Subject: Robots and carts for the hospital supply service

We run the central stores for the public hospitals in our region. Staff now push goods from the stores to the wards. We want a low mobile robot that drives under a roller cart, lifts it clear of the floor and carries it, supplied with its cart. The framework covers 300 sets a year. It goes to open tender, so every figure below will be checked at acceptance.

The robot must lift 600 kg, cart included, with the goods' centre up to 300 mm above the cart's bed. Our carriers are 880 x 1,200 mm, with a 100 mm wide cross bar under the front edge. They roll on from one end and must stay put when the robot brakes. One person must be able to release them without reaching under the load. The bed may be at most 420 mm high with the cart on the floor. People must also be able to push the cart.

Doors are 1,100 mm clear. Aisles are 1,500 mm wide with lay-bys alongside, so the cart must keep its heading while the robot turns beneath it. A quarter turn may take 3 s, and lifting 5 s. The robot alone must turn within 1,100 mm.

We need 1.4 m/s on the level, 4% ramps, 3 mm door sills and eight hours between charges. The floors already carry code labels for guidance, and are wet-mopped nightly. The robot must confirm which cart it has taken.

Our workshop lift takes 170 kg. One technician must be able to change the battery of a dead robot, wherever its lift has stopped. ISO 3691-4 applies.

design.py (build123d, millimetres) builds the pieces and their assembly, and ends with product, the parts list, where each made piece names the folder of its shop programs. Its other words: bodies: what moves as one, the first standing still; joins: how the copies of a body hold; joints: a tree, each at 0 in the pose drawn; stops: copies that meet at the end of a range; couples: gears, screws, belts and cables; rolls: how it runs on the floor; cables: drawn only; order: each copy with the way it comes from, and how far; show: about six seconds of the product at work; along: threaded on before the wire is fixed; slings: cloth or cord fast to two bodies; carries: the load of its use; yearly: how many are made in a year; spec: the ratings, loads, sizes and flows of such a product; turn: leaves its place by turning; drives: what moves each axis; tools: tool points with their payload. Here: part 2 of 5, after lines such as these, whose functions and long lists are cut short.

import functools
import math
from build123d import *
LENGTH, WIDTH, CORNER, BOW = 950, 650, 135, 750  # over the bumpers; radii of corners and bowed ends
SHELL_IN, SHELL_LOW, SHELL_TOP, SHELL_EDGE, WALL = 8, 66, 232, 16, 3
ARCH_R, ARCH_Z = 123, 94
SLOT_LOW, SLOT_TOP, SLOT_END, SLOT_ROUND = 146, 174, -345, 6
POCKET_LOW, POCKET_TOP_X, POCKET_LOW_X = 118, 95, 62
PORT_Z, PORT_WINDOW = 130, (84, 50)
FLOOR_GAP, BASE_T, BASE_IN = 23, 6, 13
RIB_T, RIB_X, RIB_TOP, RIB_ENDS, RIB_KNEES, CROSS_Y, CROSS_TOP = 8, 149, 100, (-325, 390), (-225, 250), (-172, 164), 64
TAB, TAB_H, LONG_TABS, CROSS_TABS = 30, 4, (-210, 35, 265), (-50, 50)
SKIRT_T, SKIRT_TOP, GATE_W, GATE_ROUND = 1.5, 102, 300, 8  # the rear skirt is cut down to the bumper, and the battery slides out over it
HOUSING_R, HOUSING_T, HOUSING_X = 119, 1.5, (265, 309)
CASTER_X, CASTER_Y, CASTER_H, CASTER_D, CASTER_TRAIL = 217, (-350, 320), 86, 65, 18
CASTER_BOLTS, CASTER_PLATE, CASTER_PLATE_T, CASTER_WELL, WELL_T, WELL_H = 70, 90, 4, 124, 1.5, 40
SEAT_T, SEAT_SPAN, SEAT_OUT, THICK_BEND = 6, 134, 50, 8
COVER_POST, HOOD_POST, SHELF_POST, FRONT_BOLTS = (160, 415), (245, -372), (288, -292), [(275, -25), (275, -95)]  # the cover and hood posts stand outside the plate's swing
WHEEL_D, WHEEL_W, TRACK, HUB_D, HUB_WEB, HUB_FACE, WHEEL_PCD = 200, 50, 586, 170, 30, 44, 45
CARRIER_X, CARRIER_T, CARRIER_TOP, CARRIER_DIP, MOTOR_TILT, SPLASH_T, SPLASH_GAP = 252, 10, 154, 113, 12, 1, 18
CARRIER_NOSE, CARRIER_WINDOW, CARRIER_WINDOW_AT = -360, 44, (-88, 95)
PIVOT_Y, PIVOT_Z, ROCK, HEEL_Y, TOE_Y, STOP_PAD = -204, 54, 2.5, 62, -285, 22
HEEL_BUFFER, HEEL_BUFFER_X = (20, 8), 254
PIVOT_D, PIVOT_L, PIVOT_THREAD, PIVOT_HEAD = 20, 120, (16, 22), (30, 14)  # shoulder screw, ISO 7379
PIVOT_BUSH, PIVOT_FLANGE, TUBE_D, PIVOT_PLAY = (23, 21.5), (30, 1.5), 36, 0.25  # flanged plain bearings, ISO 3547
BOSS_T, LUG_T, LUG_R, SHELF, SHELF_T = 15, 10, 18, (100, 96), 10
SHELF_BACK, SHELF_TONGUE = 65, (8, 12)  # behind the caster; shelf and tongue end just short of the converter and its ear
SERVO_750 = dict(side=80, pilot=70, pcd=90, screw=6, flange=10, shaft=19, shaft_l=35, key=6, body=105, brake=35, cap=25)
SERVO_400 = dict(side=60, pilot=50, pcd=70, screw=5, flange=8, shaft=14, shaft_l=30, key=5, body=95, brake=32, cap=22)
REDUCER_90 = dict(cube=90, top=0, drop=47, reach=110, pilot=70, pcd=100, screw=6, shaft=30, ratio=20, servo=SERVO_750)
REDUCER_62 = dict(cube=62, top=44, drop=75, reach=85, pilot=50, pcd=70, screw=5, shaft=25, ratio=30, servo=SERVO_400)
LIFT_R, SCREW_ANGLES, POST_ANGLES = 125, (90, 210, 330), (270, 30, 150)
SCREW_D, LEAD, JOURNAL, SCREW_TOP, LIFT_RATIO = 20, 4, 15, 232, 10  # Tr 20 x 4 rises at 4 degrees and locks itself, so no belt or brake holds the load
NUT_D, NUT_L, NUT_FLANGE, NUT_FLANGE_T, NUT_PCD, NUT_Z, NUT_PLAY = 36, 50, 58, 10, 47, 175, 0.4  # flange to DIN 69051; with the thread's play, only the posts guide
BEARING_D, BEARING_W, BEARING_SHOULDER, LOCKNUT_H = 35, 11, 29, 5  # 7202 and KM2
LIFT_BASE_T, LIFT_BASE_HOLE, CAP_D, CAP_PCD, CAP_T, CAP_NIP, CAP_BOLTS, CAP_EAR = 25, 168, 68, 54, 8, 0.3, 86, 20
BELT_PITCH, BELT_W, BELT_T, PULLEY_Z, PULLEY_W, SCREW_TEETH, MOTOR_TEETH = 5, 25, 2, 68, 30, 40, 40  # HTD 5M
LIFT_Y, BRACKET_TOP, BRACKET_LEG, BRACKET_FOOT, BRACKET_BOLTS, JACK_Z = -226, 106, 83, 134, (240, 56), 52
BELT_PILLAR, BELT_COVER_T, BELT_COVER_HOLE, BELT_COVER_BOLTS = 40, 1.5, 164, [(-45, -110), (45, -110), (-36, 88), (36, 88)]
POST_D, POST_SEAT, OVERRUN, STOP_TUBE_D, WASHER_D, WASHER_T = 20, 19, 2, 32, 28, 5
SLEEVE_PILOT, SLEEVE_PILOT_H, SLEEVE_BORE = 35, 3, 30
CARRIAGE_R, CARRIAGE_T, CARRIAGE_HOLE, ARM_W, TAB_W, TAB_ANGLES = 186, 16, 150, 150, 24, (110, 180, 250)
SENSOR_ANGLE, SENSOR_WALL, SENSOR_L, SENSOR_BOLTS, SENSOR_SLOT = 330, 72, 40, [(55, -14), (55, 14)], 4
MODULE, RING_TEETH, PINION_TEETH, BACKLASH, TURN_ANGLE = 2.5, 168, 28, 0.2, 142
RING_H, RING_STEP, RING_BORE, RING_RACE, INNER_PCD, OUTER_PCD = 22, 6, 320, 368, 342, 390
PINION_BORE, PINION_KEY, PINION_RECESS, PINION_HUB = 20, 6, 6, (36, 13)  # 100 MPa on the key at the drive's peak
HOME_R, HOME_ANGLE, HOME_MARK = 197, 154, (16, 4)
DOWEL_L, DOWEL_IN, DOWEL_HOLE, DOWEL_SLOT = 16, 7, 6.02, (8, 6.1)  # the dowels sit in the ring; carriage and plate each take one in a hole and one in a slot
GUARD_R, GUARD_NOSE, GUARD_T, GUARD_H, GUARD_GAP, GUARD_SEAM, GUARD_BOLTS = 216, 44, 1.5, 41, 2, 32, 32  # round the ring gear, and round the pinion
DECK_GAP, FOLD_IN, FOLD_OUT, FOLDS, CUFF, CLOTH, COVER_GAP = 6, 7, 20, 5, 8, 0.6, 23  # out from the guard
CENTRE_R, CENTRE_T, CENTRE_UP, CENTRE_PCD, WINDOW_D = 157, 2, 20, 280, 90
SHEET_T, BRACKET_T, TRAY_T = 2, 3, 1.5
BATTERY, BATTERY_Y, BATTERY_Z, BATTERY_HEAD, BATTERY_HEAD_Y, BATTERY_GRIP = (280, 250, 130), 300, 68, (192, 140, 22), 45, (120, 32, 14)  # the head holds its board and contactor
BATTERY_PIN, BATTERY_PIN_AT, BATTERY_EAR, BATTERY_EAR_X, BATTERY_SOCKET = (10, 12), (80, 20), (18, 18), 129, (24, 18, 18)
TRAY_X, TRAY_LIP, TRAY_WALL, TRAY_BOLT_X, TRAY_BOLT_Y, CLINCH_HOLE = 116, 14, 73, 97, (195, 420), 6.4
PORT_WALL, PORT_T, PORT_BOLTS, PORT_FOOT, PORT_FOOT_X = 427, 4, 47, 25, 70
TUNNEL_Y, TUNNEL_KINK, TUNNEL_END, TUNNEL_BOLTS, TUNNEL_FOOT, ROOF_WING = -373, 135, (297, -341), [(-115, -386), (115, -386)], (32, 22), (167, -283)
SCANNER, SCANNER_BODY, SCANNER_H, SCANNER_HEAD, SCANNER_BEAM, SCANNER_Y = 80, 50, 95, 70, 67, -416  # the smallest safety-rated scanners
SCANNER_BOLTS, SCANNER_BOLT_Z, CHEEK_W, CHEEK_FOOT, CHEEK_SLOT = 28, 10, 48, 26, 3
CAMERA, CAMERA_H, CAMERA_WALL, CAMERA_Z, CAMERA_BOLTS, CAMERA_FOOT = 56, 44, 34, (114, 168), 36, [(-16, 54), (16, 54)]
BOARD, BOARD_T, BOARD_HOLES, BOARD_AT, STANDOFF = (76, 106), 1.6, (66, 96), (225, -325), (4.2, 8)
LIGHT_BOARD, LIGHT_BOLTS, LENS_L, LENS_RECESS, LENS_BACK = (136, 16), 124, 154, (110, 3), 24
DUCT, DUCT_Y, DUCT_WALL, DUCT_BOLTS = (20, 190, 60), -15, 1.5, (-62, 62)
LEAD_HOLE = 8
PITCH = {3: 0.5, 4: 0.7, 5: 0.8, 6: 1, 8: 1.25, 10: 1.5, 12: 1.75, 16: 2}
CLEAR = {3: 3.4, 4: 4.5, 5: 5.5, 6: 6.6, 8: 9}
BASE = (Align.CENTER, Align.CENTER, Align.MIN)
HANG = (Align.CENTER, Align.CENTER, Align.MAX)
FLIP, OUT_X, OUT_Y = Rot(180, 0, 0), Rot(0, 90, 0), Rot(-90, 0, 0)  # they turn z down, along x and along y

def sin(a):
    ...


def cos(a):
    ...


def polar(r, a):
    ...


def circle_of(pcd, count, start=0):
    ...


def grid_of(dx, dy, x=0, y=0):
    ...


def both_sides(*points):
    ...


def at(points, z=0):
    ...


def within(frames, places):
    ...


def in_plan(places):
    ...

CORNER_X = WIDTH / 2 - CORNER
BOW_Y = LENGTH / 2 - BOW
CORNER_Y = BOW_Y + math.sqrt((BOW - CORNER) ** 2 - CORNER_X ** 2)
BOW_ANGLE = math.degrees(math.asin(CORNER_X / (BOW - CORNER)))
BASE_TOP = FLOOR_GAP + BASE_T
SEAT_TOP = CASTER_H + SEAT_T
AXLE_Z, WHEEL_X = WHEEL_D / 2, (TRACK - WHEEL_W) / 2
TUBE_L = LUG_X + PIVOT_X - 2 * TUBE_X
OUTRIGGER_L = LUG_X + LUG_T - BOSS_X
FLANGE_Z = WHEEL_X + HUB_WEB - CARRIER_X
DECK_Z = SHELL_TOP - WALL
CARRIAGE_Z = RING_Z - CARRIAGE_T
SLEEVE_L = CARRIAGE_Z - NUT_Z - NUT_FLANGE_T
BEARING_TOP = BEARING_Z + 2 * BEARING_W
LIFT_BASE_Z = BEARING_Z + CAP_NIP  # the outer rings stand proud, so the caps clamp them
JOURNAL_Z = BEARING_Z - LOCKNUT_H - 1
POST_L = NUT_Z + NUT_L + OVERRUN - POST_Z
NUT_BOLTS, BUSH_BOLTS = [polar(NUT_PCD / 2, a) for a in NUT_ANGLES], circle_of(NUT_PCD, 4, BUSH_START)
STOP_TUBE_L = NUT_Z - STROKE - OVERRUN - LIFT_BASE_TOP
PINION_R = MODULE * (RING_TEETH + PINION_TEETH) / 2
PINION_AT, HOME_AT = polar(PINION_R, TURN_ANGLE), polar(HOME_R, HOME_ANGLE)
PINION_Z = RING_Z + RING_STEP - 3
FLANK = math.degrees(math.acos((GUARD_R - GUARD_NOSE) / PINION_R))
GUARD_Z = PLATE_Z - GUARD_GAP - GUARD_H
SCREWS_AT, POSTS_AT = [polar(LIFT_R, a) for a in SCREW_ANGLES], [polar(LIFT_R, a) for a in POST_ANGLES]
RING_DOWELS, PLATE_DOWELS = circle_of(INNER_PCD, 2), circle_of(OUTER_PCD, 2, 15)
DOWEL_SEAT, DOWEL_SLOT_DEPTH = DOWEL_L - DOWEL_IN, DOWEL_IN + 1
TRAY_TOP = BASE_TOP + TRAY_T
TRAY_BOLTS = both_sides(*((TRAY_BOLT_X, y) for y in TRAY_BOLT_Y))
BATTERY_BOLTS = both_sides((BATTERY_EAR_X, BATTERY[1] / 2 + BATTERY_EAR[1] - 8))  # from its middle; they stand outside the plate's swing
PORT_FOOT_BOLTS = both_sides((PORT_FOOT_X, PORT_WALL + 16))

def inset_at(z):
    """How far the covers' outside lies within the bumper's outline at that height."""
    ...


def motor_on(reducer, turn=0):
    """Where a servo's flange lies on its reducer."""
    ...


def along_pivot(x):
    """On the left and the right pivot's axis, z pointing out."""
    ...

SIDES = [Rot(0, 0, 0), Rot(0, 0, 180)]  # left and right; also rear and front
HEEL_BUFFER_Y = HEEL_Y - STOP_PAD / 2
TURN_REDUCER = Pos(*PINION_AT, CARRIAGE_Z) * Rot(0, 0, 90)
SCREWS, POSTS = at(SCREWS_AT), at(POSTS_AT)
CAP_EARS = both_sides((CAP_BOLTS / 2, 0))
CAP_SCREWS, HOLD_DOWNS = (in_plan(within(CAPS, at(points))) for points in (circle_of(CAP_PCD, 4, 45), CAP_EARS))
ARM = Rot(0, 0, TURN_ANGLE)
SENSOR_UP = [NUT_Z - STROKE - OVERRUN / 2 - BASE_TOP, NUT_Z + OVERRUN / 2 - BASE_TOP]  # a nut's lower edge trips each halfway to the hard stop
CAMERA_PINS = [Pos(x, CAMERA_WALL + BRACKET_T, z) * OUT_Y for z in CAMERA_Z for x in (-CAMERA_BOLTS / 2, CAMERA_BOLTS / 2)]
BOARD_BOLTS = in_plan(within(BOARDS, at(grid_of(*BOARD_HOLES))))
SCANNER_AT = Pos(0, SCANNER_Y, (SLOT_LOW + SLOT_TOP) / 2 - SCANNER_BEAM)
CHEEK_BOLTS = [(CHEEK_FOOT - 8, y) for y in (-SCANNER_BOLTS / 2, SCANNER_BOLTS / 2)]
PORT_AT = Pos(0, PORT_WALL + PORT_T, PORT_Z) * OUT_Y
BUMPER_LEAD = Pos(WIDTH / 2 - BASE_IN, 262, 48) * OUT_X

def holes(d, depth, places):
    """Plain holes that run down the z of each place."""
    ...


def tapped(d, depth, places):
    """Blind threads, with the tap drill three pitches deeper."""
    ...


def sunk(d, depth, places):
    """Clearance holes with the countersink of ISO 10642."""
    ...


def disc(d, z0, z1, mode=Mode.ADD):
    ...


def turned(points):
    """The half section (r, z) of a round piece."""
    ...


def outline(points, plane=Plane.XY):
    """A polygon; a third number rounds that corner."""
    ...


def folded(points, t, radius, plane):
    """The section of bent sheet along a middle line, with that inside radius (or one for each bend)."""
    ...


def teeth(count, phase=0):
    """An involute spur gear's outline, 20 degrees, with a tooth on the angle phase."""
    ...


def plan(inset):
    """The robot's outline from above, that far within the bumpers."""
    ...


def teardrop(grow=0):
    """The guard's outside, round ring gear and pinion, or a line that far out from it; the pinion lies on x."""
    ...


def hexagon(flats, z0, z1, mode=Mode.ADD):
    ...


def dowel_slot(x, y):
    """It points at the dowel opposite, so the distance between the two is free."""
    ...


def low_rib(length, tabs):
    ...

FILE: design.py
def make_cross_rib():
    with BuildPart() as part:
        low_rib(2 * RIB_X - RIB_T, CROSS_TABS)
        holes(6, RIB_T, at([(side * BRACKET_LEG, JACK_Z - BASE_TOP) for side in (-1, 1)], RIB_T / 2))
    return part.part


def make_outrigger():
    """It carries the front cross rib on to the pivot's lug."""
    with BuildPart() as part:
        low_rib(OUTRIGGER_L, [0])
    return part.part


def pivot_plate(t, hole):
    """Drawn from the side; it stands on the base, against the outrigger."""
    front, rear, top = PIVOT_Y - LUG_R, CROSS_Y[0] - RIB_T / 2, PIVOT_Z + LUG_R + 2
    with BuildPart() as part:
        extrude(outline([(front, BASE_TOP), (rear, BASE_TOP), (rear, top, top - CROSS_TOP), (front, top, LUG_R)]), t, dir=(0, 0, 1))
        holes(hole, t, [Pos(PIVOT_Y, PIVOT_Z, t)])
    return part.part


def make_pivot_boss():
    return pivot_plate(BOSS_T, PIVOT_THREAD[0])


def make_pivot_lug():
    return pivot_plate(LUG_T, PIVOT_D)


def make_caster_seat():
    top = SEAT_TOP - BASE_TOP
    with BuildPart() as part:
        line = [(-SEAT_SPAN / 2, 0), (-SEAT_SPAN / 2, top - SEAT_T / 2), (SEAT_SPAN / 2, top - SEAT_T / 2), (SEAT_SPAN / 2, 0)]
        extrude(folded(line, SEAT_T, THICK_BEND, Plane.YZ.offset(SEAT_OUT)), CASTER_X + SEAT_OUT - RIB_X - RIB_T / 2, dir=(-1, 0, 0))
        holes(6, SEAT_T, at(grid_of(CASTER_BOLTS, CASTER_BOLTS), top))
    return part.part


def make_well_collar():
    """It keeps a caster's spray out of the bays."""
    with BuildPart() as part:
        disc(CASTER_WELL + 2 * WELL_T, 0, WELL_H)
        disc(CASTER_WELL, 0, WELL_H, Mode.SUBTRACT)
    return part.part


def skirt():
    """Rolled strip round one end: it carries the bumper and backs the covers' lower edges."""
    r = CORNER - BASE_IN - SKIRT_T / 2
    x, bow = CORNER_X + r, BOW - BASE_IN - SKIRT_T / 2
    knee, nose = CORNER_Y + r * math.tan(math.radians(90 - BOW_ANGLE) / 2), BOW_Y + bow / cos(BOW_ANGLE)
    line = [(x, HOUSING_R + HOUSING_T), (x, knee), (0, nose), (-x, knee), (-x, HOUSING_R + HOUSING_T)]
    extrude(folded(line, SKIRT_T, [r - SKIRT_T / 2, bow - SKIRT_T / 2 - 5, r - SKIRT_T / 2], Plane.XY), SKIRT_TOP - BASE_TOP, dir=(0, 0, 1))
    holes(LEAD_HOLE, SKIRT_T, [Pos(0, 0, -BASE_TOP) * BUMPER_LEAD])


def make_skirt():
    with BuildPart() as part:
        skirt()
        holes(PIVOT_HEAD[0] + 2, SKIRT_T, within([Pos(0, 0, -BASE_TOP) * SIDES[1]], along_pivot(WIDTH / 2 - BASE_IN)))  # for the pivot screws, behind the bumper
    return part.part


def make_rear_skirt():
    with BuildPart() as part:
        skirt()
        with BuildSketch(Plane.XZ):
            with Locations((0, SHELL_LOW - BASE_TOP)):
                RectangleRounded(GATE_W, SKIRT_TOP, GATE_ROUND, align=(Align.CENTER, Align.MIN))
        extrude(amount=-LENGTH, mode=Mode.SUBTRACT)
    return part.part


def make_wheel_housing():
    with BuildPart() as part:
        with BuildSketch(Plane.YZ):
            for r, mode in ((HOUSING_R + HOUSING_T, Mode.ADD), (HOUSING_R, Mode.SUBTRACT)):
                add(arch(r), mode=mode)
        extrude(amount=HOUSING_X[1] - HOUSING_X[0])
    return part.part


def arch(r):
    with BuildSketch() as sketch:
        with BuildLine():
            Polyline((-r, ARCH_Z - BASE_TOP), (-r, 0), (r, 0), (r, ARCH_Z - BASE_TOP))
            CenterArc((0, ARCH_Z - BASE_TOP), r, 0, 180)
        make_face()
    return sketch.sketch


# ---------------------------------------------------------------- drive units
def bush_section(bore, outside, length, c=0.5):
    """A plain ring with all four edges chamfered."""
    r, R = bore / 2, outside / 2
    return [(r + c, 0), (R - c, 0), (R, c), (R, length - c), (R - c, length), (r + c, length), (r, length - c), (r, c)]


def round_bar(d, length, thread, depth):
    """A bar with chamfered ends, each tapped."""
    with BuildPart() as part:
        disc(d, 0, length)
        chamfer(part.edges().filter_by(GeomType.CIRCLE), 1)
        tapped(thread, depth, [Pos(0, 0, length), FLIP])
    return part.part


def stop_pad(y, inward, z):
    """A length of the carrier's lower edge that lies flat at the height z at the end of its travel."""
    return [(v, PIVOT_Z + (z - PIVOT_Z + abs(v - PIVOT_Y) * sin(ROCK)) / cos(ROCK)) for v in (y, y + inward * STOP_PAD)]


REDUCER_BOLTS = [(y, AXLE_Z + z) for tilt in (MOTOR_TILT, -MOTOR_TILT) for y, z in circle_of(REDUCER_90["pcd"], 4, 45 + tilt)]  # for either side


def carrier_blank(bore):
    """Drawn from the side: heel, a notch over the outrigger, pivot, toe, and the nose that stands on the caster's shelf. Its back dips under the lift's motor and lets a driver pass."""
    belly, ear, notch, rib = BASE_TOP + 17, BASE_TOP + 2, CROSS_TOP + 4, CROSS_Y[0]
    shelf, deck = CASTER_Y[0] + SHELF[1] / 2, CASTER_H + SHELF_T
    lower = [*stop_pad(HEEL_Y, -1, BASE_TOP + HEEL_BUFFER[1]), (rib + 8, belly, 5), (rib + 8, notch, 5), (rib - 7, notch, 5), (rib - 7, ear, 5),
             *stop_pad(TOE_Y, 1, BASE_TOP)[::-1], (TOE_Y, CROSS_TOP, 20), (shelf, CASTER_H), (shelf, deck), (CARRIER_NOSE, deck)]
    upper = [(CARRIER_NOSE, deck + 8), (LIFT_Y - 72, 130, 20), (LIFT_Y - 52, 130, 15), (LIFT_Y - 36, CARRIER_DIP, 10), (LIFT_Y + 38, CARRIER_DIP, 20),
             (-HEEL_Y, CARRIER_TOP, 20), (HEEL_Y, CARRIER_TOP, 15)]
    with BuildPart() as part:
        extrude(outline(lower + upper), CARRIER_T, dir=(0, 0, 1))
        for d, points in ((bore, [(0, AXLE_Z)]), (TUBE_D + 0.3, [(PIVOT_Y, PIVOT_Z)]), (CLEAR[6], REDUCER_BOLTS), (CARRIER_WINDOW, [CARRIER_WINDOW_AT]),
                          (12, [(CASTER_Y[0] + CASTER_BOLTS / 2, deck)])):  # the last keeps the weld out of a caster's thread
            holes(d, CARRIER_T, at(points, CARRIER_T))
    return part.part


def make_carrier():
    with BuildPart() as part:
        add(carrier_blank(REDUCER_90["pilot"]))
        chamfer(part.edges().filter_by(GeomType.CIRCLE).filter_by(lambda e: e.is_closed and e.radius > 30), 0.5)
    return part.part


def make_heel_buffer():
    with BuildPart() as part:
        disc(HEEL_BUFFER[0], 0, HEEL_BUFFER[1])
        fillet(part.edges().sort_by(Axis.Z)[-1], 1.5)
        disc(6, -BASE_T, 0)
    return part.part


def make_caster_shelf():
    """It runs on beside the carrier, welded above and below, and leads the caster's twist past the carrier's neck. The right one lies upside down."""
    x, y, face = SHELF[0] / 2, SHELF[1] / 2, CARRIER_X - CASTER_X
    tip, reach = face - SHELF_TONGUE[0], SHELF_TONGUE[1]
    tongue = [(face, y), (face, SHELF_BACK + reach), (tip, SHELF_BACK + reach, 4), (tip - reach, SHELF_BACK, 8)]
    with BuildPart() as part:
        extrude(outline([(-x, -y, 4), (x, -y, 4), (x, y, 4), *tongue, (-x, SHELF_BACK, 4)]), SHELF_T, dir=(0, 0, 1))
        holes(6, SHELF_T, at(grid_of(CASTER_BOLTS, CASTER_BOLTS), SHELF_T))
    return part.part


PIVOT_TUBE = bush_section(PIVOT_BUSH[0], TUBE_D, TUBE_L)


def make_pivot_tube():
    with BuildPart() as part:
        revolve(turned(PIVOT_TUBE), Axis.Z)
    return part.part


def make_pivot_bush():
    with BuildPart() as part:
        disc(PIVOT_BUSH[0] + 0.04, PIVOT_FLANGE[1] - PIVOT_BUSH[1], 0)
        chamfer(part.edges().sort_by(Axis.Z)[0], 0.5)
        disc(PIVOT_FLANGE[0], 0, PIVOT_FLANGE[1])
        holes(PIVOT_D + 0.02, PIVOT_BUSH[1], [Pos(0, 0, PIVOT_FLANGE[1])])
    return part.part


def make_pivot_screw():
    """ISO 7379, with its shoulder's face on z = 0."""
    (thread, thread_l), (head, head_h) = PIVOT_THREAD, PIVOT_HEAD
    with BuildPart() as part:
        disc(thread, -thread_l, 0)
        chamfer(part.edges().sort_by(Axis.Z)[0], PITCH[thread] / 2)
        disc(PIVOT_D - 0.04, 0, PIVOT_L)
        disc(head, PIVOT_L, PIVOT_L + head_h)
        chamfer(part.edges().sort_by(Axis.Z)[-1], 0.5)
        hexagon(PIVOT_D / 2, PIVOT_L + head_h / 3, PIVOT_L + head_h, Mode.SUBTRACT)
    return part.part


def make_splash_plate():  # the wheel housing's inner wall; it rides on the carrier
    with BuildPart() as part:
        with BuildSketch():
            with Locations((0, BASE_TOP - AXLE_Z)):
                add(arch(HOUSING_R))
                Rectangle(WIDTH, 2 * SPLASH_GAP, mode=Mode.SUBTRACT)
                with Locations(*both_sides((HEEL_BUFFER_Y, SPLASH_GAP))):
                    Circle(HEEL_BUFFER[0] / 2, mode=Mode.SUBTRACT)
        extrude(amount=SPLASH_T)
        holes(REDUCER_90["pilot"] + 0.5, SPLASH_T, [Pos(0, 0, SPLASH_T)])
        holes(CLEAR[6], SPLASH_T, at(circle_of(REDUCER_90["pcd"], 4, 45 + MOTOR_TILT), SPLASH_T))
    return part.part


HUB_OUT = [(HUB_D / 2, 0), (HUB_D / 2, WHEEL_W)]
HUB_DISH = [(76, WHEEL_W), (74, WHEEL_W - 2), (60, WHEEL_W - 2), (58, WHEEL_W - 4), (35, WHEEL_W - 4), (33, HUB_FACE), (10, HUB_FACE)]
HUB_HOLLOW = [(77, 0), (76, 1), (76, HUB_WEB - 3), (73, HUB_WEB), (10.5, HUB_WEB), (10, HUB_WEB + 0.5)]


def make_wheel_hub():
    with BuildPart() as part:
        revolve(turned(HUB_OUT + HUB_DISH + HUB_HOLLOW[::-1]), Axis.Z)
        sunk(6, HUB_FACE, at(circle_of(WHEEL_PCD, 6), HUB_FACE))
    return part.part


def make_tyre():
    with BuildPart() as part:
        revolve(outline([(HUB_D / 2, 0), (WHEEL_D / 2, 1, 6), (WHEEL_D / 2, WHEEL_W - 1, 6), (HUB_D / 2, WHEEL_W)], Plane.XZ), Axis.Z)
    return part.part


# ---------------------------------------------------------------- servos and reducers, bought
def servo_section(size):
    with BuildSketch() as sketch:
        Rectangle(size["side"], size["side"])
        Rectangle(size["side"] - 2, size["side"] - 2, rotation=45, mode=Mode.INTERSECT)
    return sketch.sketch


def servo_sockets(size):
    """The mouths of the power and brake socket and of the encoder socket; both face the shaft's way."""
    return [(-size["side"] / 8, size["side"] / 2 + 7, 24 - size["body"]), (size["side"] / 8, size["side"] / 2 + 7, -size["body"] - size["brake"] - 2)]


def servo_stator(size):
    with BuildPart() as part:
        extrude(servo_section(size), -size["body"])
        with BuildSketch():
            RectangleRounded(size["side"], size["side"], 5)
        extrude(amount=-size["flange"])
        disc(size["pilot"] - 0.03, 0, 3)
        disc(size["side"] / 2 + 1, 15 - size["body"], -20, Mode.SUBTRACT)
        disc(size["shaft"] + 1.05, -size["body"], 3, Mode.SUBTRACT)
        holes(CLEAR[size["screw"]], size["flange"], at(circle_of(size["pcd"], 4, 45)))
        with Locations(servo_sockets(size)[0]):
            Box(14, 15, 22, align=HANG)
    return part.part


def servo_rotor(size):
    with BuildPart() as part:
        disc(size["shaft"] + 1, -size["body"] - size["brake"] - 8, 3)
        disc(size["side"] / 2, 16 - size["body"], -21)
        disc(size["shaft"], 3, size["shaft_l"])
        with Locations((size["shaft"] / 2, 0, 8)):
            Box(4, size["key"], size["shaft_l"] - 11, align=BASE)
    return part.part


def servo_brake(size):
    with BuildPart() as part:
        extrude(Pos(0, 0, -size["body"]) * servo_section(size), -size["brake"])
        disc(size["shaft"] + 1.05, -size["body"] - size["brake"], 0, Mode.SUBTRACT)
        disc(size["side"] - 18, -size["body"] - 10, -size["body"] - 6, Mode.SUBTRACT)
    return part.part


def servo_encoder(size):
    z = -size["body"] - size["brake"]
    x, y, mouth = servo_sockets(size)[1]
    with BuildPart() as part:
        disc(size["side"] * 0.75, z - size["cap"], z)
        fillet(part.edges().sort_by(Axis.Z)[0], 4)
        with Locations((x, y + 5, mouth)):
            Box(11, size["side"] / 4 + 10, 14, align=(Align.CENTER, Align.MAX, Align.MAX))
        disc(size["shaft"] + 3, z - 9, z, Mode.SUBTRACT)
    return part.part


def make_servo_stator():
    return servo_stator(SERVO_750)


def make_servo_rotor():
    return servo_rotor(SERVO_750)


def make_servo_brake():
    return servo_brake(SERVO_750)


def make_servo_encoder():
    return servo_encoder(SERVO_750)


def make_turn_stator():
    return servo_stator(SERVO_400)


def make_turn_rotor():
    return servo_rotor(SERVO_400)


def make_turn_brake():
    return servo_brake(SERVO_400)


def make_turn_encoder():
    return servo_encoder(SERVO_400)


def reducer_housing(size, nose):
    """The output runs along z from the mounting face; the servo's flange faces +x."""
    servo, cube, low = size["servo"], size["cube"], -size["top"] - size["cube"]
    inlet = motor_on(size)
    with BuildPart() as part:
        with Locations((0, 0, low)):
            Box(cube, cube, cube, align=BASE)
        chamfer(part.edges().filter_by(Axis.Z), 3)
        if size["top"]:
            disc(size["pilot"] + 4, -size["top"], 0)
            Box(cube, cube, 12, align=HANG)
        disc(size["pilot"] - 0.03, 0, nose)
        chamfer(part.edges().sort_by(Axis.Z)[-1], 0.5)
        with Locations(inlet):
            Box(servo["side"], servo["side"], 14, align=BASE)
            Cylinder(servo["side"] / 2 - 2, size["reach"] - cube / 2, align=BASE)
            Cylinder(servo["pilot"] / 2, 4, align=BASE, mode=Mode.SUBTRACT)
            Cylinder(servo["side"] / 4 + 0.03, size["reach"], align=BASE, mode=Mode.SUBTRACT)
            with Locations((0, 0, 24)):
                Cylinder(servo["side"] / 4 + 4.1, 10.1, mode=Mode.SUBTRACT)
        disc(cube * 0.78, -size["drop"] - cube / 4, -size["drop"] + cube / 3, Mode.SUBTRACT)
        disc(size["shaft"] + 0.05, low + 4, nose, Mode.SUBTRACT)
        holes(size["screw"], 12, at(circle_of(size["pcd"], 4, 45)))
        holes(servo["screw"], 14, within([inlet], within(at(circle_of(servo["pcd"], 4, 45)), [FLIP])))
    return part.part


def reducer_input(size):
    """Clamp hub, planetary stage and bevel pinion, in the servo's own frame; their teeth aren't drawn"""
    servo, cube, reach = size["servo"], size["cube"], size["reach"]
    far, near, hub = cube * 0.35, cube * 0.24, servo["side"] / 4
    with BuildPart() as part:
        revolve(turned([(0, 5), (hub, 5), (hub, reach - cube * 0.42), (far / 2, reach - far), (near / 2, reach - near), (0, reach - near)]), Axis.Z)
        disc(2 * hub + 8, 19, 29)  # its bearing
        disc(servo["shaft"], 5, servo["shaft_l"] + 1, Mode.SUBTRACT)
        with Locations((servo["shaft"] / 2, 0, 5)):
            Box(4.2, servo["key"], servo["shaft_l"] - 4, align=BASE, mode=Mode.SUBTRACT)
    return part.part


def output_core(size, top):
    """The output shaft with its crown wheel."""
    cube, r, z = size["cube"], size["shaft"] / 2, 0.8 - size["drop"]
    far, near = cube * 0.35, cube * 0.24
    low = 5 - size["top"] - cube
    return turned([(0, low), (r, low), (r, z + near / 2), (near, z + near / 2), (far, z + far / 2), (far, z + cube * 0.3), (r, z + cube * 0.3), (r, top), (0, top)])


def keyed_end(d, key, z0, z1):
    disc(d - 0.02, z0, z1)
    with Locations((d / 2, 0, z0 + 1)):
        Box(key - 1, key, z1 - z0 - 2, align=BASE)
    holes(6, 17, [Pos(0, 0, z1)])


def keyway(d, key, z0, z1):
    disc(d, z0, z1, Mode.SUBTRACT)
    with Locations((0, 0, z0)):
        Box(d / 2 + key / 2 - 0.2, key, z1 - z0, align=(Align.MIN, Align.CENTER, Align.MIN), mode=Mode.SUBTRACT)


def make_wheel_reducer():
    return reducer_housing(REDUCER_90, FLANGE_Z - 13.5)


def make_lift_reducer():
    return reducer_housing(REDUCER_90, 5)


def make_turn_reducer():
    return reducer_housing(REDUCER_62, 5)


def make_wheel_input():
    return reducer_input(REDUCER_90)


def make_turn_input():
    return reducer_input(REDUCER_62)


def make_wheel_output():
    with BuildPart() as part:
        revolve(output_core(REDUCER_90, FLANGE_Z), Axis.Z)
        disc(63, FLANGE_Z - 13, FLANGE_Z)
        disc(19.97, FLANGE_Z, FLANGE_Z + HUB_FACE - HUB_WEB)
        chamfer(part.edges().sort_by(Axis.Z)[-1], 1)
        holes(6, 13, at(circle_of(WHEEL_PCD, 6, -MOTOR_TILT), FLANGE_Z))
    return part.part


LIFT_SHAFT_END = BRACKET_TOP - PULLEY_Z - 0.5
TURN_SHAFT_END = PINION_Z - CARRIAGE_Z + RING_H - PINION_RECESS - 0.5


def make_lift_output():
    shoulder = BRACKET_TOP - PULLEY_Z - PULLEY_W
    with BuildPart() as part:
        revolve(output_core(REDUCER_90, shoulder), Axis.Z)
        keyed_end(22, 6, shoulder, LIFT_SHAFT_END)
    return part.part


def make_turn_output():
    shoulder = PINION_Z - PINION_HUB[1] - CARRIAGE_Z
    with BuildPart() as part:
        revolve(output_core(REDUCER_62, shoulder), Axis.Z)
        keyed_end(PINION_BORE, PINION_KEY, shoulder, TURN_SHAFT_END)
    return part.part


# ---------------------------------------------------------------- casters, bought
def make_caster_plate():
    with BuildPart() as part:
        with BuildSketch(Plane.XY.offset(CASTER_H)):
            RectangleRounded(CASTER_PLATE, CASTER_PLATE, 8)
        extrude(amount=-CASTER_PLATE_T)
        disc(72, CASTER_H - 12, CASTER_H)
        disc(20, CASTER_H - 19, CASTER_H)
        holes(CLEAR[6], CASTER_PLATE_T, at(grid_of(CASTER_BOLTS, CASTER_BOLTS), CASTER_H))
    return part.part


def make_caster_fork():
    top = CASTER_H - 19.5
    with BuildPart() as part:
        extrude(outline([(-24, top), (CASTER_TRAIL - 10, CASTER_D / 2 - 14, 8), (CASTER_TRAIL + 14, CASTER_D / 2 - 14, 10), (32, top)], Plane.YZ), 5, both=True)
        disc(70, top, CASTER_H - 12.05)
        disc(20.1, top, CASTER_H, Mode.SUBTRACT)
        with Locations(Pos(0, CASTER_TRAIL, CASTER_D / 2) * OUT_X):
            Cylinder(6, 56)
            Cylinder(9, 11.8)
            with Locations((0, 0, -27.1), (0, 0, 27.1)):
                Cylinder(9, 2)
    return part.part


def make_caster_wheel():
    with BuildPart() as part:
        Cylinder(CASTER_D / 2, 20)
        fillet(part.edges().filter_by(GeomType.CIRCLE), 3)
        Cylinder(6.03, 20, mode=Mode.SUBTRACT)
    return part.part


# ---------------------------------------------------------------- lift
BEARING_SEAT, POST_BORE = BEARING_TOP - LIFT_BASE_Z, POST_D - 0.03


def make_lift_base():
    """One milled ring holds all six columns upright and at the carriage's centres. It stands on three feet, so the chassis can't twist it."""
    t = LIFT_BASE_T
    with BuildPart() as part:
        with BuildSketch():
            RegularPolygon(LIFT_R, 6, rotation=SCREW_ANGLES[0])
            offset(amount=CAP_D / 2)
        extrude(amount=t)
        for d, points in ((LIFT_BASE_HOLE, [(0, 0)]), (BEARING_SHOULDER, SCREWS_AT), (12, HOLD_DOWNS)):
            holes(d, t, at(points, t))
        holes(BEARING_D, BEARING_SEAT, within(SCREWS, [FLIP]))
        holes(POST_BORE, POST_SEAT, at(POSTS_AT, t))
        faces = part.edges().group_by(Axis.Z)
        chamfer((faces[0] + faces[-1]).filter_by(lambda e: e.is_closed and round(2 * e.radius, 2) in (BEARING_D, POST_BORE)), 0.5)
        sunk(6, t, within(POSTS, [FLIP]))
        tapped(6, 14, within(at(CAP_SCREWS), [FLIP]))
        tapped(4, 8, at(BELT_COVER_BOLTS, t))
    return part.part


def cap_plan():
    """A disc with two ears."""
    x, a = CAP_BOLTS / 2, math.degrees(math.acos((CAP_D - CAP_EAR) / CAP_BOLTS))
    (u, v), (p, q) = polar(CAP_D / 2, a), polar(CAP_EAR / 2, a)
    with BuildSketch() as sketch:
        with BuildLine():
            for k in (1, -1):
                ThreePointArc((k * (x + p), -k * q), (k * (x + CAP_EAR / 2), 0), (k * (x + p), k * q))
                Line((k * (x + p), k * q), (k * u, k * v))
                ThreePointArc((k * u, k * v), (0, k * CAP_D / 2), (-k * u, k * v))
                Line((-k * u, k * v), (-k * (x + p), k * q))
        make_face()
    return sketch.sketch


def make_bearing_cap():
    """It is also a foot: the screw's thrust goes from the outer rings straight into the chassis."""
    with BuildPart() as part:
        extrude(cap_plan(), CAP_T)
        holes(BEARING_SHOULDER, CAP_T, at([(0, 0)], CAP_T))
        holes(CLEAR[6], CAP_T, at(CAP_EARS, CAP_T))
        sunk(6, CAP_T, within(at(circle_of(CAP_PCD, 4, 45)), [FLIP]))
    return part.part


def bearing_ring(bore, outside):
    with BuildPart() as part:
        revolve(turned(bush_section(bore, outside, BEARING_W, 0.4)), Axis.Z)
    return part.part


def make_bearing_inner():
    return bearing_ring(JOURNAL, 23)


def make_bearing_outer():
    return bearing_ring(23.06, BEARING_D)


def make_locknut():
    with BuildPart() as part:
        revolve(turned([(JOURNAL / 2, 0), (12.5, 0), (12.5, 3.5), (10.5, LOCKNUT_H), (JOURNAL / 2, LOCKNUT_H)]), Axis.Z)
        with PolarLocations(12.5, 4):
            Box(4, 4, 12, mode=Mode.SUBTRACT)
    return part.part


def make_lead_screw():
    """The journal has a key and an M15 x 1 thread; the trapezoidal thread is left plain"""
    shoulder = PULLEY_Z + PULLEY_W - JOURNAL_Z
    with BuildPart() as part:
        disc(JOURNAL, 0, shoulder)
        disc(SCREW_D, shoulder, SCREW_TOP - JOURNAL_Z)
        chamfer([part.edges().filter_by(GeomType.CIRCLE).sort_by(Axis.Z)[k] for k in (0, -1)], 1)
        with Locations((JOURNAL / 2, 0, shoulder - 2)):
            Box(4, 5, PULLEY_W - 5, align=HANG)
    return part.part


def nut_section(bore):
    r, R, F = bore / 2, NUT_D / 2 - 0.015, NUT_FLANGE / 2
    return [(r + 0.5, 0), (F - 0.5, 0), (F, 0.5), (F, NUT_FLANGE_T), (R, NUT_FLANGE_T), (R, NUT_L - 1), (R - 1, NUT_L), (r + 0.5, NUT_L), (r, NUT_L - 0.5), (r, 0.5)]


def make_lead_nut():
    with BuildPart() as part:
        revolve(turned(nut_section(SCREW_D + NUT_PLAY)), Axis.Z)
        holes(CLEAR[6], NUT_FLANGE_T, at(NUT_BOLTS, NUT_FLANGE_T))
    return part.part


BUSH = nut_section(POST_D + 0.06)


def make_guide_bush():
    with BuildPart() as part:
        revolve(turned(BUSH), Axis.Z)
        holes(CLEAR[6], NUT_FLANGE_T, at(BUSH_BOLTS, NUT_FLANGE_T))
    return part.part


SLEEVE_OUT = [(NUT_FLANGE / 2 - 0.5, 0), (NUT_FLANGE / 2, 0.5), (NUT_FLANGE / 2, SLEEVE_L - 0.5), (NUT_FLANGE / 2 - 0.5, SLEEVE_L), (SLEEVE_PILOT / 2 - 0.02, SLEEVE_L),
              (SLEEVE_PILOT / 2 - 0.02, SLEEVE_L + SLEEVE_PILOT_H - 0.5), (SLEEVE_PILOT / 2 - 0.5, SLEEVE_L + SLEEVE_PILOT_H)]
SLEEVE_IN = [(SLEEVE_BORE / 2, SLEEVE_L + SLEEVE_PILOT_H), (SLEEVE_BORE / 2, NUT_L - NUT_FLANGE_T + 1), (NUT_D / 2, NUT_L - NUT_FLANGE_T + 1), (NUT_D / 2, 0.5), (NUT_D / 2 + 0.5, 0)]


def make_lift_sleeve():
    with BuildPart() as part:
        revolve(turned(SLEEVE_OUT + SLEEVE_IN), Axis.Z)
        tapped(6, 13, [*within(at(NUT_BOLTS), [FLIP]), *at(circle_of(NUT_PCD, 3), SLEEVE_L)])
    return part.part


def make_guide_post():
    return round_bar(POST_D, POST_L, 6, 17)


STOP_TUBE = bush_section(POST_D + 0.2, STOP_TUBE_D, STOP_TUBE_L)


def make_stop_tube():
    with BuildPart() as part:
        revolve(turned(STOP_TUBE), Axis.Z)
    return part.part


def make_end_washer():
    with BuildPart() as part:
        disc(WASHER_D, 0, WASHER_T)
        chamfer(part.edges().sort_by(Axis.Z)[-1], 0.5)
        sunk(6, WASHER_T, [Pos(0, 0, WASHER_T)])
    return part.part


def pulley_r(count):
    return count * BELT_PITCH / math.tau - 0.57

def pulley(count, bore, key, hub):
    r = pulley_r(count)
    with BuildPart() as part:
        with BuildSketch():
            Circle(r)
            with PolarLocations(r - 0.6, count):
                Circle(1.55, mode=Mode.SUBTRACT)
        extrude(amount=PULLEY_W)
        disc(2 * r + 5.5, 0, 1.5)
        disc(2 * r + 5.5, PULLEY_W - 1.5, PULLEY_W)
        if hub:
            disc(bore + 7, -hub, 0)
        keyway(bore, key, -hub, PULLEY_W)
    return part.part


def make_screw_pulley():
    return pulley(SCREW_TEETH, JOURNAL, 5, PULLEY_Z - BEARING_TOP)


def make_motor_pulley():
    return pulley(MOTOR_TEETH, 22, 6, 0)


def belt_loop(grow):
    wheels = [(Vector(p), pulley_r(n) + grow) for p, n in ((SCREWS_AT[0], SCREW_TEETH), (SCREWS_AT[1], SCREW_TEETH), ((0, LIFT_Y), MOTOR_TEETH), (SCREWS_AT[2], SCREW_TEETH))]
    runs = []
    for (a, ra), (b, rb) in zip(wheels, wheels[1:] + wheels[:1]):
        out = Vector(polar(1, math.degrees(math.atan2((b - a).Y, (b - a).X) - math.acos((ra - rb) / (b - a).length))))
        runs.append((a + out * ra, b + out * rb, rb))
    with BuildSketch() as loop:
        with BuildLine():
            for run, following in zip(runs, runs[1:] + runs[:1]):
                Line(run[0], run[1])
                RadiusArc(run[1], following[0], -run[2])
        make_face()
    return loop.sketch


def make_lift_belt():
    with BuildPart() as part:
        extrude(belt_loop(BELT_T), BELT_W)
        extrude(belt_loop(0.02), BELT_W, mode=Mode.SUBTRACT)
    return part.part


def make_belt_cover():
    """It lies over the belt and its nips, between the ducts and up to the gearmotor's bracket, and lifts off over sleeves and sensors."""
    with BuildPart() as part:
        with BuildSketch():
            add(belt_loop(2 * BELT_T + 1))
            with Locations((0, LIFT_Y + REDUCER_90["cube"] / 2 + 6)):
                Rectangle(2 * RIB_X - DUCT[0] - 2, LENGTH, align=(Align.CENTER, Align.MIN), mode=Mode.INTERSECT)
            Circle(BELT_COVER_HOLE / 2, mode=Mode.SUBTRACT)
            with Locations(*SCREWS_AT, *POSTS_AT):
                Circle(NUT_FLANGE / 2 + 1, mode=Mode.SUBTRACT)
        extrude(amount=BELT_COVER_T)
        holes(CLEAR[4], BELT_COVER_T, at(BELT_COVER_BOLTS, BELT_COVER_T))
    return part.part


def make_lift_bracket():
    top, low, half = BRACKET_TOP - BASE_TOP, SEAT_T / 2, REDUCER_90["cube"] / 2
    line = [(-BRACKET_FOOT, low), (-BRACKET_LEG, low), (-BRACKET_LEG, top - low), (BRACKET_LEG, top - low), (BRACKET_LEG, low), (BRACKET_FOOT, low)]
    with BuildPart() as part:
        extrude(folded(line, SEAT_T, THICK_BEND, Plane.XZ), half, both=True)
        holes(REDUCER_90["pilot"] + 0.3, SEAT_T, [Pos(0, 0, top)])
        holes(CLEAR[6], SEAT_T, at(circle_of(REDUCER_90["pcd"], 4, 45), top))
        with BuildSketch():
            with Locations(*grid_of(*BRACKET_BOLTS)):
                SlotCenterToCenter(8, CLEAR[6], rotation=90)
        extrude(amount=SEAT_T, mode=Mode.SUBTRACT)
    return part.part


SLEEVE_BOLTS = in_plan(within(SCREWS + POSTS, at(circle_of(NUT_PCD, 3))))
TURN_BOLTS = in_plan(within([TURN_REDUCER], at(circle_of(REDUCER_62["pcd"], 4, 45))))
INNER_BOLTS = circle_of(INNER_PCD, 8, 22.5)


def on_flank(side, along):
    """On the guard's inside, that far along a straight from the pinion's end; z points out."""
    return Pos(PINION_R, 0) * Rot(0, 0, side * FLANK) * Pos(GUARD_NOSE - GUARD_T, side * along) * OUT_X


GUARD_PINS = [*(on_flank(side, GUARD_SEAM + k * GUARD_BOLTS / 2) for side in (-1, 1) for k in (-1, 1)), *(Rot(0, 0, a) * Pos(GUARD_R - GUARD_T, 0) * OUT_X for a in TAB_ANGLES)]
GUARD_SCREWS = within([Pos(0, 0, CARRIAGE_T / 2) * ARM], GUARD_PINS)


def make_pinion_guard():
    """One strip round pinion and ring gear; both its ends are screwed to the carriage's arm."""
    with BuildPart() as part:
        extrude(teardrop(), GUARD_H)
        extrude(teardrop(-GUARD_T), GUARD_H, mode=Mode.SUBTRACT)
        with Locations(on_flank(-1, GUARD_SEAM)):
            Box(2 * GUARD_H, 1, 4 * GUARD_T, mode=Mode.SUBTRACT)
        holes(CLEAR[4], 2 * GUARD_T, [Pos(0, 0, CARRIAGE_Z + CARRIAGE_T / 2 - GUARD_Z) * p * Pos(0, 0, GUARD_T) for p in GUARD_PINS])
    return part.part


def make_bellows():
    """Pleated, coated cloth, drawn out: its flange is glued on the deck and its cuff round the guard. It folds flat under the lowered plate."""
    top = GUARD_Z + GUARD_H - DECK_Z
    pitch = (top - CUFF - 1) / FOLDS / 2
    inner = [(FOLD_OUT - 1 if k % 2 else FOLD_IN, k * pitch) for k in range(2 * FOLDS + 1)]
    section = [*inner, (0, top - CUFF), (0, top), (CLOTH, top), (CLOTH, top - CUFF + CLOTH), (FOLD_IN + 1, top - CUFF - 1 + CLOTH),
               *((out + 1, z) for out, z in inner[-2:0:-1]), (FOLD_IN + 2, CLOTH), (FOLD_OUT, CLOTH), (FOLD_OUT, 0)]
    with BuildPart() as part:
        for side in (-1, 1):
            start = Plane((*polar(GUARD_R, side * FLANK), 0), x_dir=(*polar(1, side * FLANK), 0), z_dir=(*polar(1, side * FLANK - 90), 0))
            extrude(outline(section, start), side * PINION_R * sin(FLANK), dir=start.z_dir)
        for centre, r, first, arc in (((0, 0), GUARD_R, FLANK, 360 - 2 * FLANK), ((PINION_R, 0), GUARD_NOSE, -FLANK, 2 * FLANK)):
            revolve(Pos(*centre) * Rot(0, 0, first) * Pos(r, 0) * outline(section, Plane.XZ), Axis((*centre, 0), (0, 0, 1)), arc)
    return part.part


def carriage_plan():
    """A disc with the arm that carries the turn drive, and three tabs for the guard."""
    with BuildSketch() as sketch:
        Circle(CARRIAGE_R)
        for a, width in ((0, ARM_W), *((a, TAB_W) for a in TAB_ANGLES)):
            with Locations(Rot(0, 0, a)):
                Rectangle(WIDTH, width, align=(Align.MIN, Align.CENTER))
        add(teardrop(-GUARD_T), mode=Mode.INTERSECT)
        fillet([v for v in sketch.vertices() if abs(math.hypot(v.X, v.Y) - CARRIAGE_R) < 0.01], 10)
    return ARM * sketch.sketch


def make_carriage():
    with BuildPart() as part:
        extrude(carriage_plan(), CARRIAGE_T)
        for d, points in ((CARRIAGE_HOLE, [(0, 0)]), (SLEEVE_PILOT, SCREWS_AT + POSTS_AT), (REDUCER_62["pilot"], [PINION_AT]),
                          (4, circle_of(CENTRE_PCD, 3)), (12, [HOME_AT])):
            holes(d, CARRIAGE_T, at(points, CARRIAGE_T))
        for d, depth in ((DOWEL_HOLE, DOWEL_IN + 0.3), (5.8, DOWEL_IN + 0.8)):  # blind, so that no dowel can drop through
            holes(d, depth, at(RING_DOWELS[:1], CARRIAGE_T))
        extrude(Pos(0, 0, CARRIAGE_T) * dowel_slot(*RING_DOWELS[1]), -DOWEL_SLOT_DEPTH, mode=Mode.SUBTRACT)
        pilots = part.edges().group_by(Axis.Z)[0].filter_by(lambda e: e.is_closed and SLEEVE_PILOT - 1 < 2 * e.radius < CARRIAGE_HOLE - 1)
        chamfer(pilots, 0.5)
        sunk(6, CARRIAGE_T, [*at(SLEEVE_BOLTS, CARRIAGE_T), *within(at(INNER_BOLTS), [FLIP])])
        sunk(5, CARRIAGE_T, at(TURN_BOLTS, CARRIAGE_T))
        tapped(4, 8, GUARD_SCREWS)
    return part.part


# ---------------------------------------------------------------- plate turn
def make_slewing_inner():
    with BuildPart() as part:
        r = RING_RACE / 2 - 0.05
        revolve(turned([(RING_BORE / 2, 0), (r, 0), (r, 10), (r + 4, 14), (r, 18), (r, RING_H), (RING_BORE / 2, RING_H)]), Axis.Z)
        holes(6, 14, within(at(INNER_BOLTS), [FLIP]))
        holes(6, DOWEL_SEAT, within(at(RING_DOWELS), [FLIP]))
    return part.part


def make_slewing_gear():
    with BuildPart() as part:
        extrude(teeth(RING_TEETH, TURN_ANGLE), RING_H)
        r, z = RING_RACE / 2, 14 - RING_STEP
        revolve(turned([(0, 0), (r, 0), (r, z - 4), (r + 4, z), (r, z + 4), (r, RING_H), (0, RING_H)]), Axis.Z, mode=Mode.SUBTRACT)
        holes(8, RING_H - 3, at(circle_of(OUTER_PCD, 12), RING_H))
        holes(6, DOWEL_SEAT, at(PLATE_DOWELS, RING_H))
        holes(*HOME_MARK, [Pos(*polar(HOME_R, HOME_ANGLE + 13)) * FLIP])  # the mark that the home sensor reads
    return part.part


PINION_PHASE = (TURN_ANGLE + 90 + 180 / PINION_TEETH) % (360 / PINION_TEETH)  # from the keyway


def make_pinion():
    with BuildPart() as part:
        extrude(teeth(PINION_TEETH, PINION_PHASE), RING_H)
        disc(WASHER_D + 1, RING_H - PINION_RECESS, RING_H, Mode.SUBTRACT)
        disc(PINION_HUB[0], -PINION_HUB[1], 0)
        keyway(PINION_BORE, PINION_KEY, -PINION_HUB[1], RING_H)
    return part.part


# ---------------------------------------------------------------- brackets and trays
def angle_bracket(wall, foot, height, width, t=BRACKET_T, radius=BRACKET_T + 1):
    """Upright at y = wall, its foot running out to y = foot."""
    return extrude(folded([(foot, t / 2), (wall, t / 2), (wall, height)], t, radius, Plane.YZ), width / 2, both=True)


def make_camera_bracket():
    with BuildPart() as part:
        angle_bracket(CAMERA_WALL + BRACKET_T / 2, CAMERA_WALL + 30, CAMERA_Z[1] + CAMERA_H / 2 - BASE_TOP, CAMERA)
        holes(CLEAR[5], BRACKET_T, at(CAMERA_FOOT, BRACKET_T))
        holes(CLEAR[4], BRACKET_T, within([Pos(0, 0, -BASE_TOP)], CAMERA_PINS))
    return part.part


def make_sensor_bracket():
    with BuildPart() as part:
        wall = SENSOR_WALL - BRACKET_T / 2
        extrude(folded([(wall - 24, BRACKET_T / 2), (wall, BRACKET_T / 2), (wall, SENSOR_UP[1] + 12)], BRACKET_T, BRACKET_T + 1, Plane.XZ), 22, both=True)
        holes(CLEAR[5], BRACKET_T, at(SENSOR_BOLTS, BRACKET_T))
        with BuildSketch(Plane.YZ.offset(SENSOR_WALL)):
            with Locations(*[(0, z) for z in SENSOR_UP]):
                SlotCenterToCenter(SENSOR_SLOT, 12.3, rotation=90)
        extrude(amount=-BRACKET_T, mode=Mode.SUBTRACT)
    return part.part


PORT_PINS = within([PORT_AT], at([(-PORT_BOLTS, 0), (PORT_BOLTS, 0)]))


def make_port_bracket():
    """It comes off with the port on it: a driver reaches both its screws beside the port."""
    with BuildPart() as part:
        angle_bracket(PORT_WALL + PORT_T / 2, PORT_WALL + PORT_FOOT, PORT_Z + 22 - TRAY_TOP, 2 * PORT_FOOT_X + 18, PORT_T)
        holes(CLEAR[5], PORT_T, at(PORT_FOOT_BOLTS, PORT_T))
        holes(4, PORT_T, within([Pos(0, 0, -TRAY_TOP)], PORT_PINS))
    return part.part


def make_battery_tray():
    """Its floor closes the base's opening; its sides rise to the runners, whose lips guide the battery."""
    t, runner, flat = TRAY_T, BATTERY_Z - BASE_TOP - TRAY_T / 2, TRAY_X - 4
    lip, nose = BATTERY[0] / 2 + 1 + t / 2, -BATTERY[1] / 2 - 0.5 - t / 2
    rear, end = BATTERY[1] / 2 + BATTERY_EAR[1], PORT_WALL + PORT_FOOT - BATTERY_Y
    left = [(TRAY_X, t / 2), (TRAY_X, runner), (lip, runner), (lip, runner + TRAY_LIP)]
    with BuildPart() as part:
        extrude(folded([(-x, z) for x, z in left[::-1]] + left, t, t, Plane.XZ.offset(-rear)), rear - nose - 6, dir=(0, -1, 0))
        extrude(folded([(0, t / 2), (nose, t / 2), (nose, TRAY_WALL)], t, t, Plane.YZ), flat, both=True)
        extrude(outline([(-flat, 0), (flat, 0), (flat, rear + 3), (PORT_FOOT_X + 9, end), (-PORT_FOOT_X - 9, end), (-flat, rear + 3)]), t, dir=(0, 0, 1))
        holes(CLEAR[5], t, at([(x, y - BATTERY_Y) for x, y in TRAY_BOLTS + PORT_FOOT_BOLTS], t))
        holes(CLINCH_HOLE, t, at(BATTERY_BOLTS, runner + t / 2))
        holes(BATTERY_PIN[0] + 1, t, [Pos(x, nose + t / 2, BATTERY_Z - BASE_TOP + z) * OUT_Y for x, z in both_sides(BATTERY_PIN_AT)])
    return part.part


def make_grommet():
    """At its free size, a little over its hole."""
    with BuildPart() as part:
        disc(LEAD_HOLE + 0.3, -SKIRT_T, 0)
        disc(LEAD_HOLE + 4, -SKIRT_T - 3, -SKIRT_T)
        holes(4.2, SKIRT_T + 3, [Pos()])
    return part.part


def tunnel_line(shift=0):
    (x, y), kink = TUNNEL_END, TUNNEL_KINK
    return [(-x, y + shift), (-kink, TUNNEL_Y + shift), (kink, TUNNEL_Y + shift), (x, y + shift)]


def tunnel_plan(shift):
    """From the tunnel's back wall out to the hood."""
    with BuildSketch() as sketch:
        add(plan(inset_at(SLOT_TOP) + WALL + 1))
        add(outline([*tunnel_line(shift), (TUNNEL_END[0], -LENGTH), (-TUNNEL_END[0], -LENGTH)][::-1]), mode=Mode.INTERSECT)
        Rectangle(2 * TUNNEL_END[0] - 12, 2 * LENGTH, mode=Mode.INTERSECT)
    return sketch.sketch


def make_tunnel_wall():
    t, low, half = SHEET_T, BASE_TOP + SHEET_T / 2, TUNNEL_KINK - 4
    with BuildPart() as part:
        extrude(folded(tunnel_line(), t, t, Plane.XY.offset(SLOT_TOP)), SLOT_TOP - SLOT_LOW + 6, dir=(0, 0, -1))
        extrude(folded([(TUNNEL_Y, SLOT_LOW), (TUNNEL_Y, low), (TUNNEL_Y - TUNNEL_FOOT[1], low)], t, t, Plane.YZ), half, both=True)
        with Locations((0, TUNNEL_Y, BASE_TOP)):  # two feet are left, so that it goes down past the scanner
            Box(2 * (half - TUNNEL_FOOT[0]), 4 * TUNNEL_FOOT[1], 8 * t, mode=Mode.SUBTRACT)
        holes(CLEAR[5], t, at(TUNNEL_BOLTS, BASE_TOP + t))
    return part.part


def tunnel_floor(side):
    """From the scanner's side out; the hole lets a driver down to the wall's foot."""
    high, low = SLOT_LOW - SHEET_T / 2, POCKET_LOW - SHEET_T / 2
    line = [(side * x, z) for x, z in ((SCANNER / 2 + 1, low), (POCKET_LOW_X, low), (POCKET_TOP_X, high), (WIDTH / 2, high))]
    with BuildPart() as part:
        extrude(folded(line, SHEET_T, SHEET_T, Plane.XZ), LENGTH, both=True)
        extrude(tunnel_plan(-SHEET_T / 2 - 0.05), SHELL_TOP, dir=(0, 0, 1), mode=Mode.INTERSECT)
        holes(11, SHEET_T, at(TUNNEL_BOLTS, SLOT_LOW))
    return part.part


def make_left_tunnel_floor():
    return tunnel_floor(1)


def make_right_tunnel_floor():
    return tunnel_floor(-1)


def make_tunnel_roof():
    """Its two wings are the boards' shelves."""
    (x, y), edge = ROOF_WING, TUNNEL_END[0]
    with BuildPart() as part:
        with BuildSketch():
            add(tunnel_plan(3))
            for side in (-1, 1):
                add(outline([(side * x, TUNNEL_Y), (side * edge, TUNNEL_END[1] - 6), (side * edge, y, 4), (side * x, y, 4)][::side]))
        extrude(amount=SHEET_T)
        for d, points in ((SCANNER_HEAD + 6, [(0, SCANNER_Y)]), (11, TUNNEL_BOLTS), (STANDOFF[0], BOARD_BOLTS), (5, both_sides(HOOD_POST)), (CLEAR[5], both_sides(SHELF_POST))):
            holes(d, SHEET_T, at(points, SHEET_T))
    return part.part


def make_scanner_cheek():
    """The scanner is levelled in the slots of its two cheeks."""
    t, up = BRACKET_T, SCANNER_AT.position.Z + SCANNER_BOLT_Z - BASE_TOP
    with BuildPart() as part:
        extrude(folded([(CHEEK_FOOT, t / 2), (t / 2, t / 2), (t / 2, up + 10)], t, t, Plane.XZ), CHEEK_W / 2, both=True)
        holes(CLEAR[5], t, at(CHEEK_BOLTS, t))
        with BuildSketch(Plane.YZ):
            with Locations(*both_sides((SCANNER_BOLTS / 2, up))):
                SlotCenterToCenter(CHEEK_SLOT, CLEAR[5], rotation=90)
        extrude(amount=t, mode=Mode.SUBTRACT)
    return part.part


def make_cable_duct():
    """It stands on a long rib, and keeps the harness off sleeves, belt and reducer."""
    (w, length, h), t = DUCT, DUCT_WALL
    with BuildPart() as part:
        Box(w, length, h - t, align=BASE)
        with Locations((0, 0, t)):
            Box(w - 2 * t, length, h, align=BASE, mode=Mode.SUBTRACT)
        holes(CLEAR[4], t, at([(0, y) for y in DUCT_BOLTS], t))
    return part.part


def make_duct_lid():
    (w, length, h), t = DUCT, DUCT_WALL
    with BuildPart() as part:
        Box(w, length, t, align=HANG)
        with Locations(*both_sides((w / 2 - t - 0.5, 0))):
            Box(1, length, 3 * t, align=HANG)
    return part.part


# ---------------------------------------------------------------- boards
def board(size, points):
    with BuildPart() as part:
        with BuildSketch():
            RectangleRounded(*size, 2)
        extrude(amount=BOARD_T)
        holes(3.2, BOARD_T, at(points, BOARD_T))
    return part.part


DISTRIBUTION_PLUGS = {"converter": (22, 30), **{name: (-22, 36 - 18 * k) for k, name in enumerate(("drive", "brakes", "safety", "computer", "panel"))}}
PANEL_PLUGS = {"supply": (27, 33), "link": (27, 17), "speaker": (-27, 33), **{f"light {k + 1}": (-27, 16 * k - 33) for k in range(4)}}
LIGHT_PLUG = (-40, 0)


def make_distribution_board():
    return board(BOARD, grid_of(*BOARD_HOLES))


def make_panel_board():
    return board(BOARD, grid_of(*BOARD_HOLES))


LIGHT_HOLES = [(-LIGHT_BOLTS / 2, 0), (LIGHT_BOLTS / 2, 0)]


def make_light_board():
    return board(LIGHT_BOARD, LIGHT_HOLES)
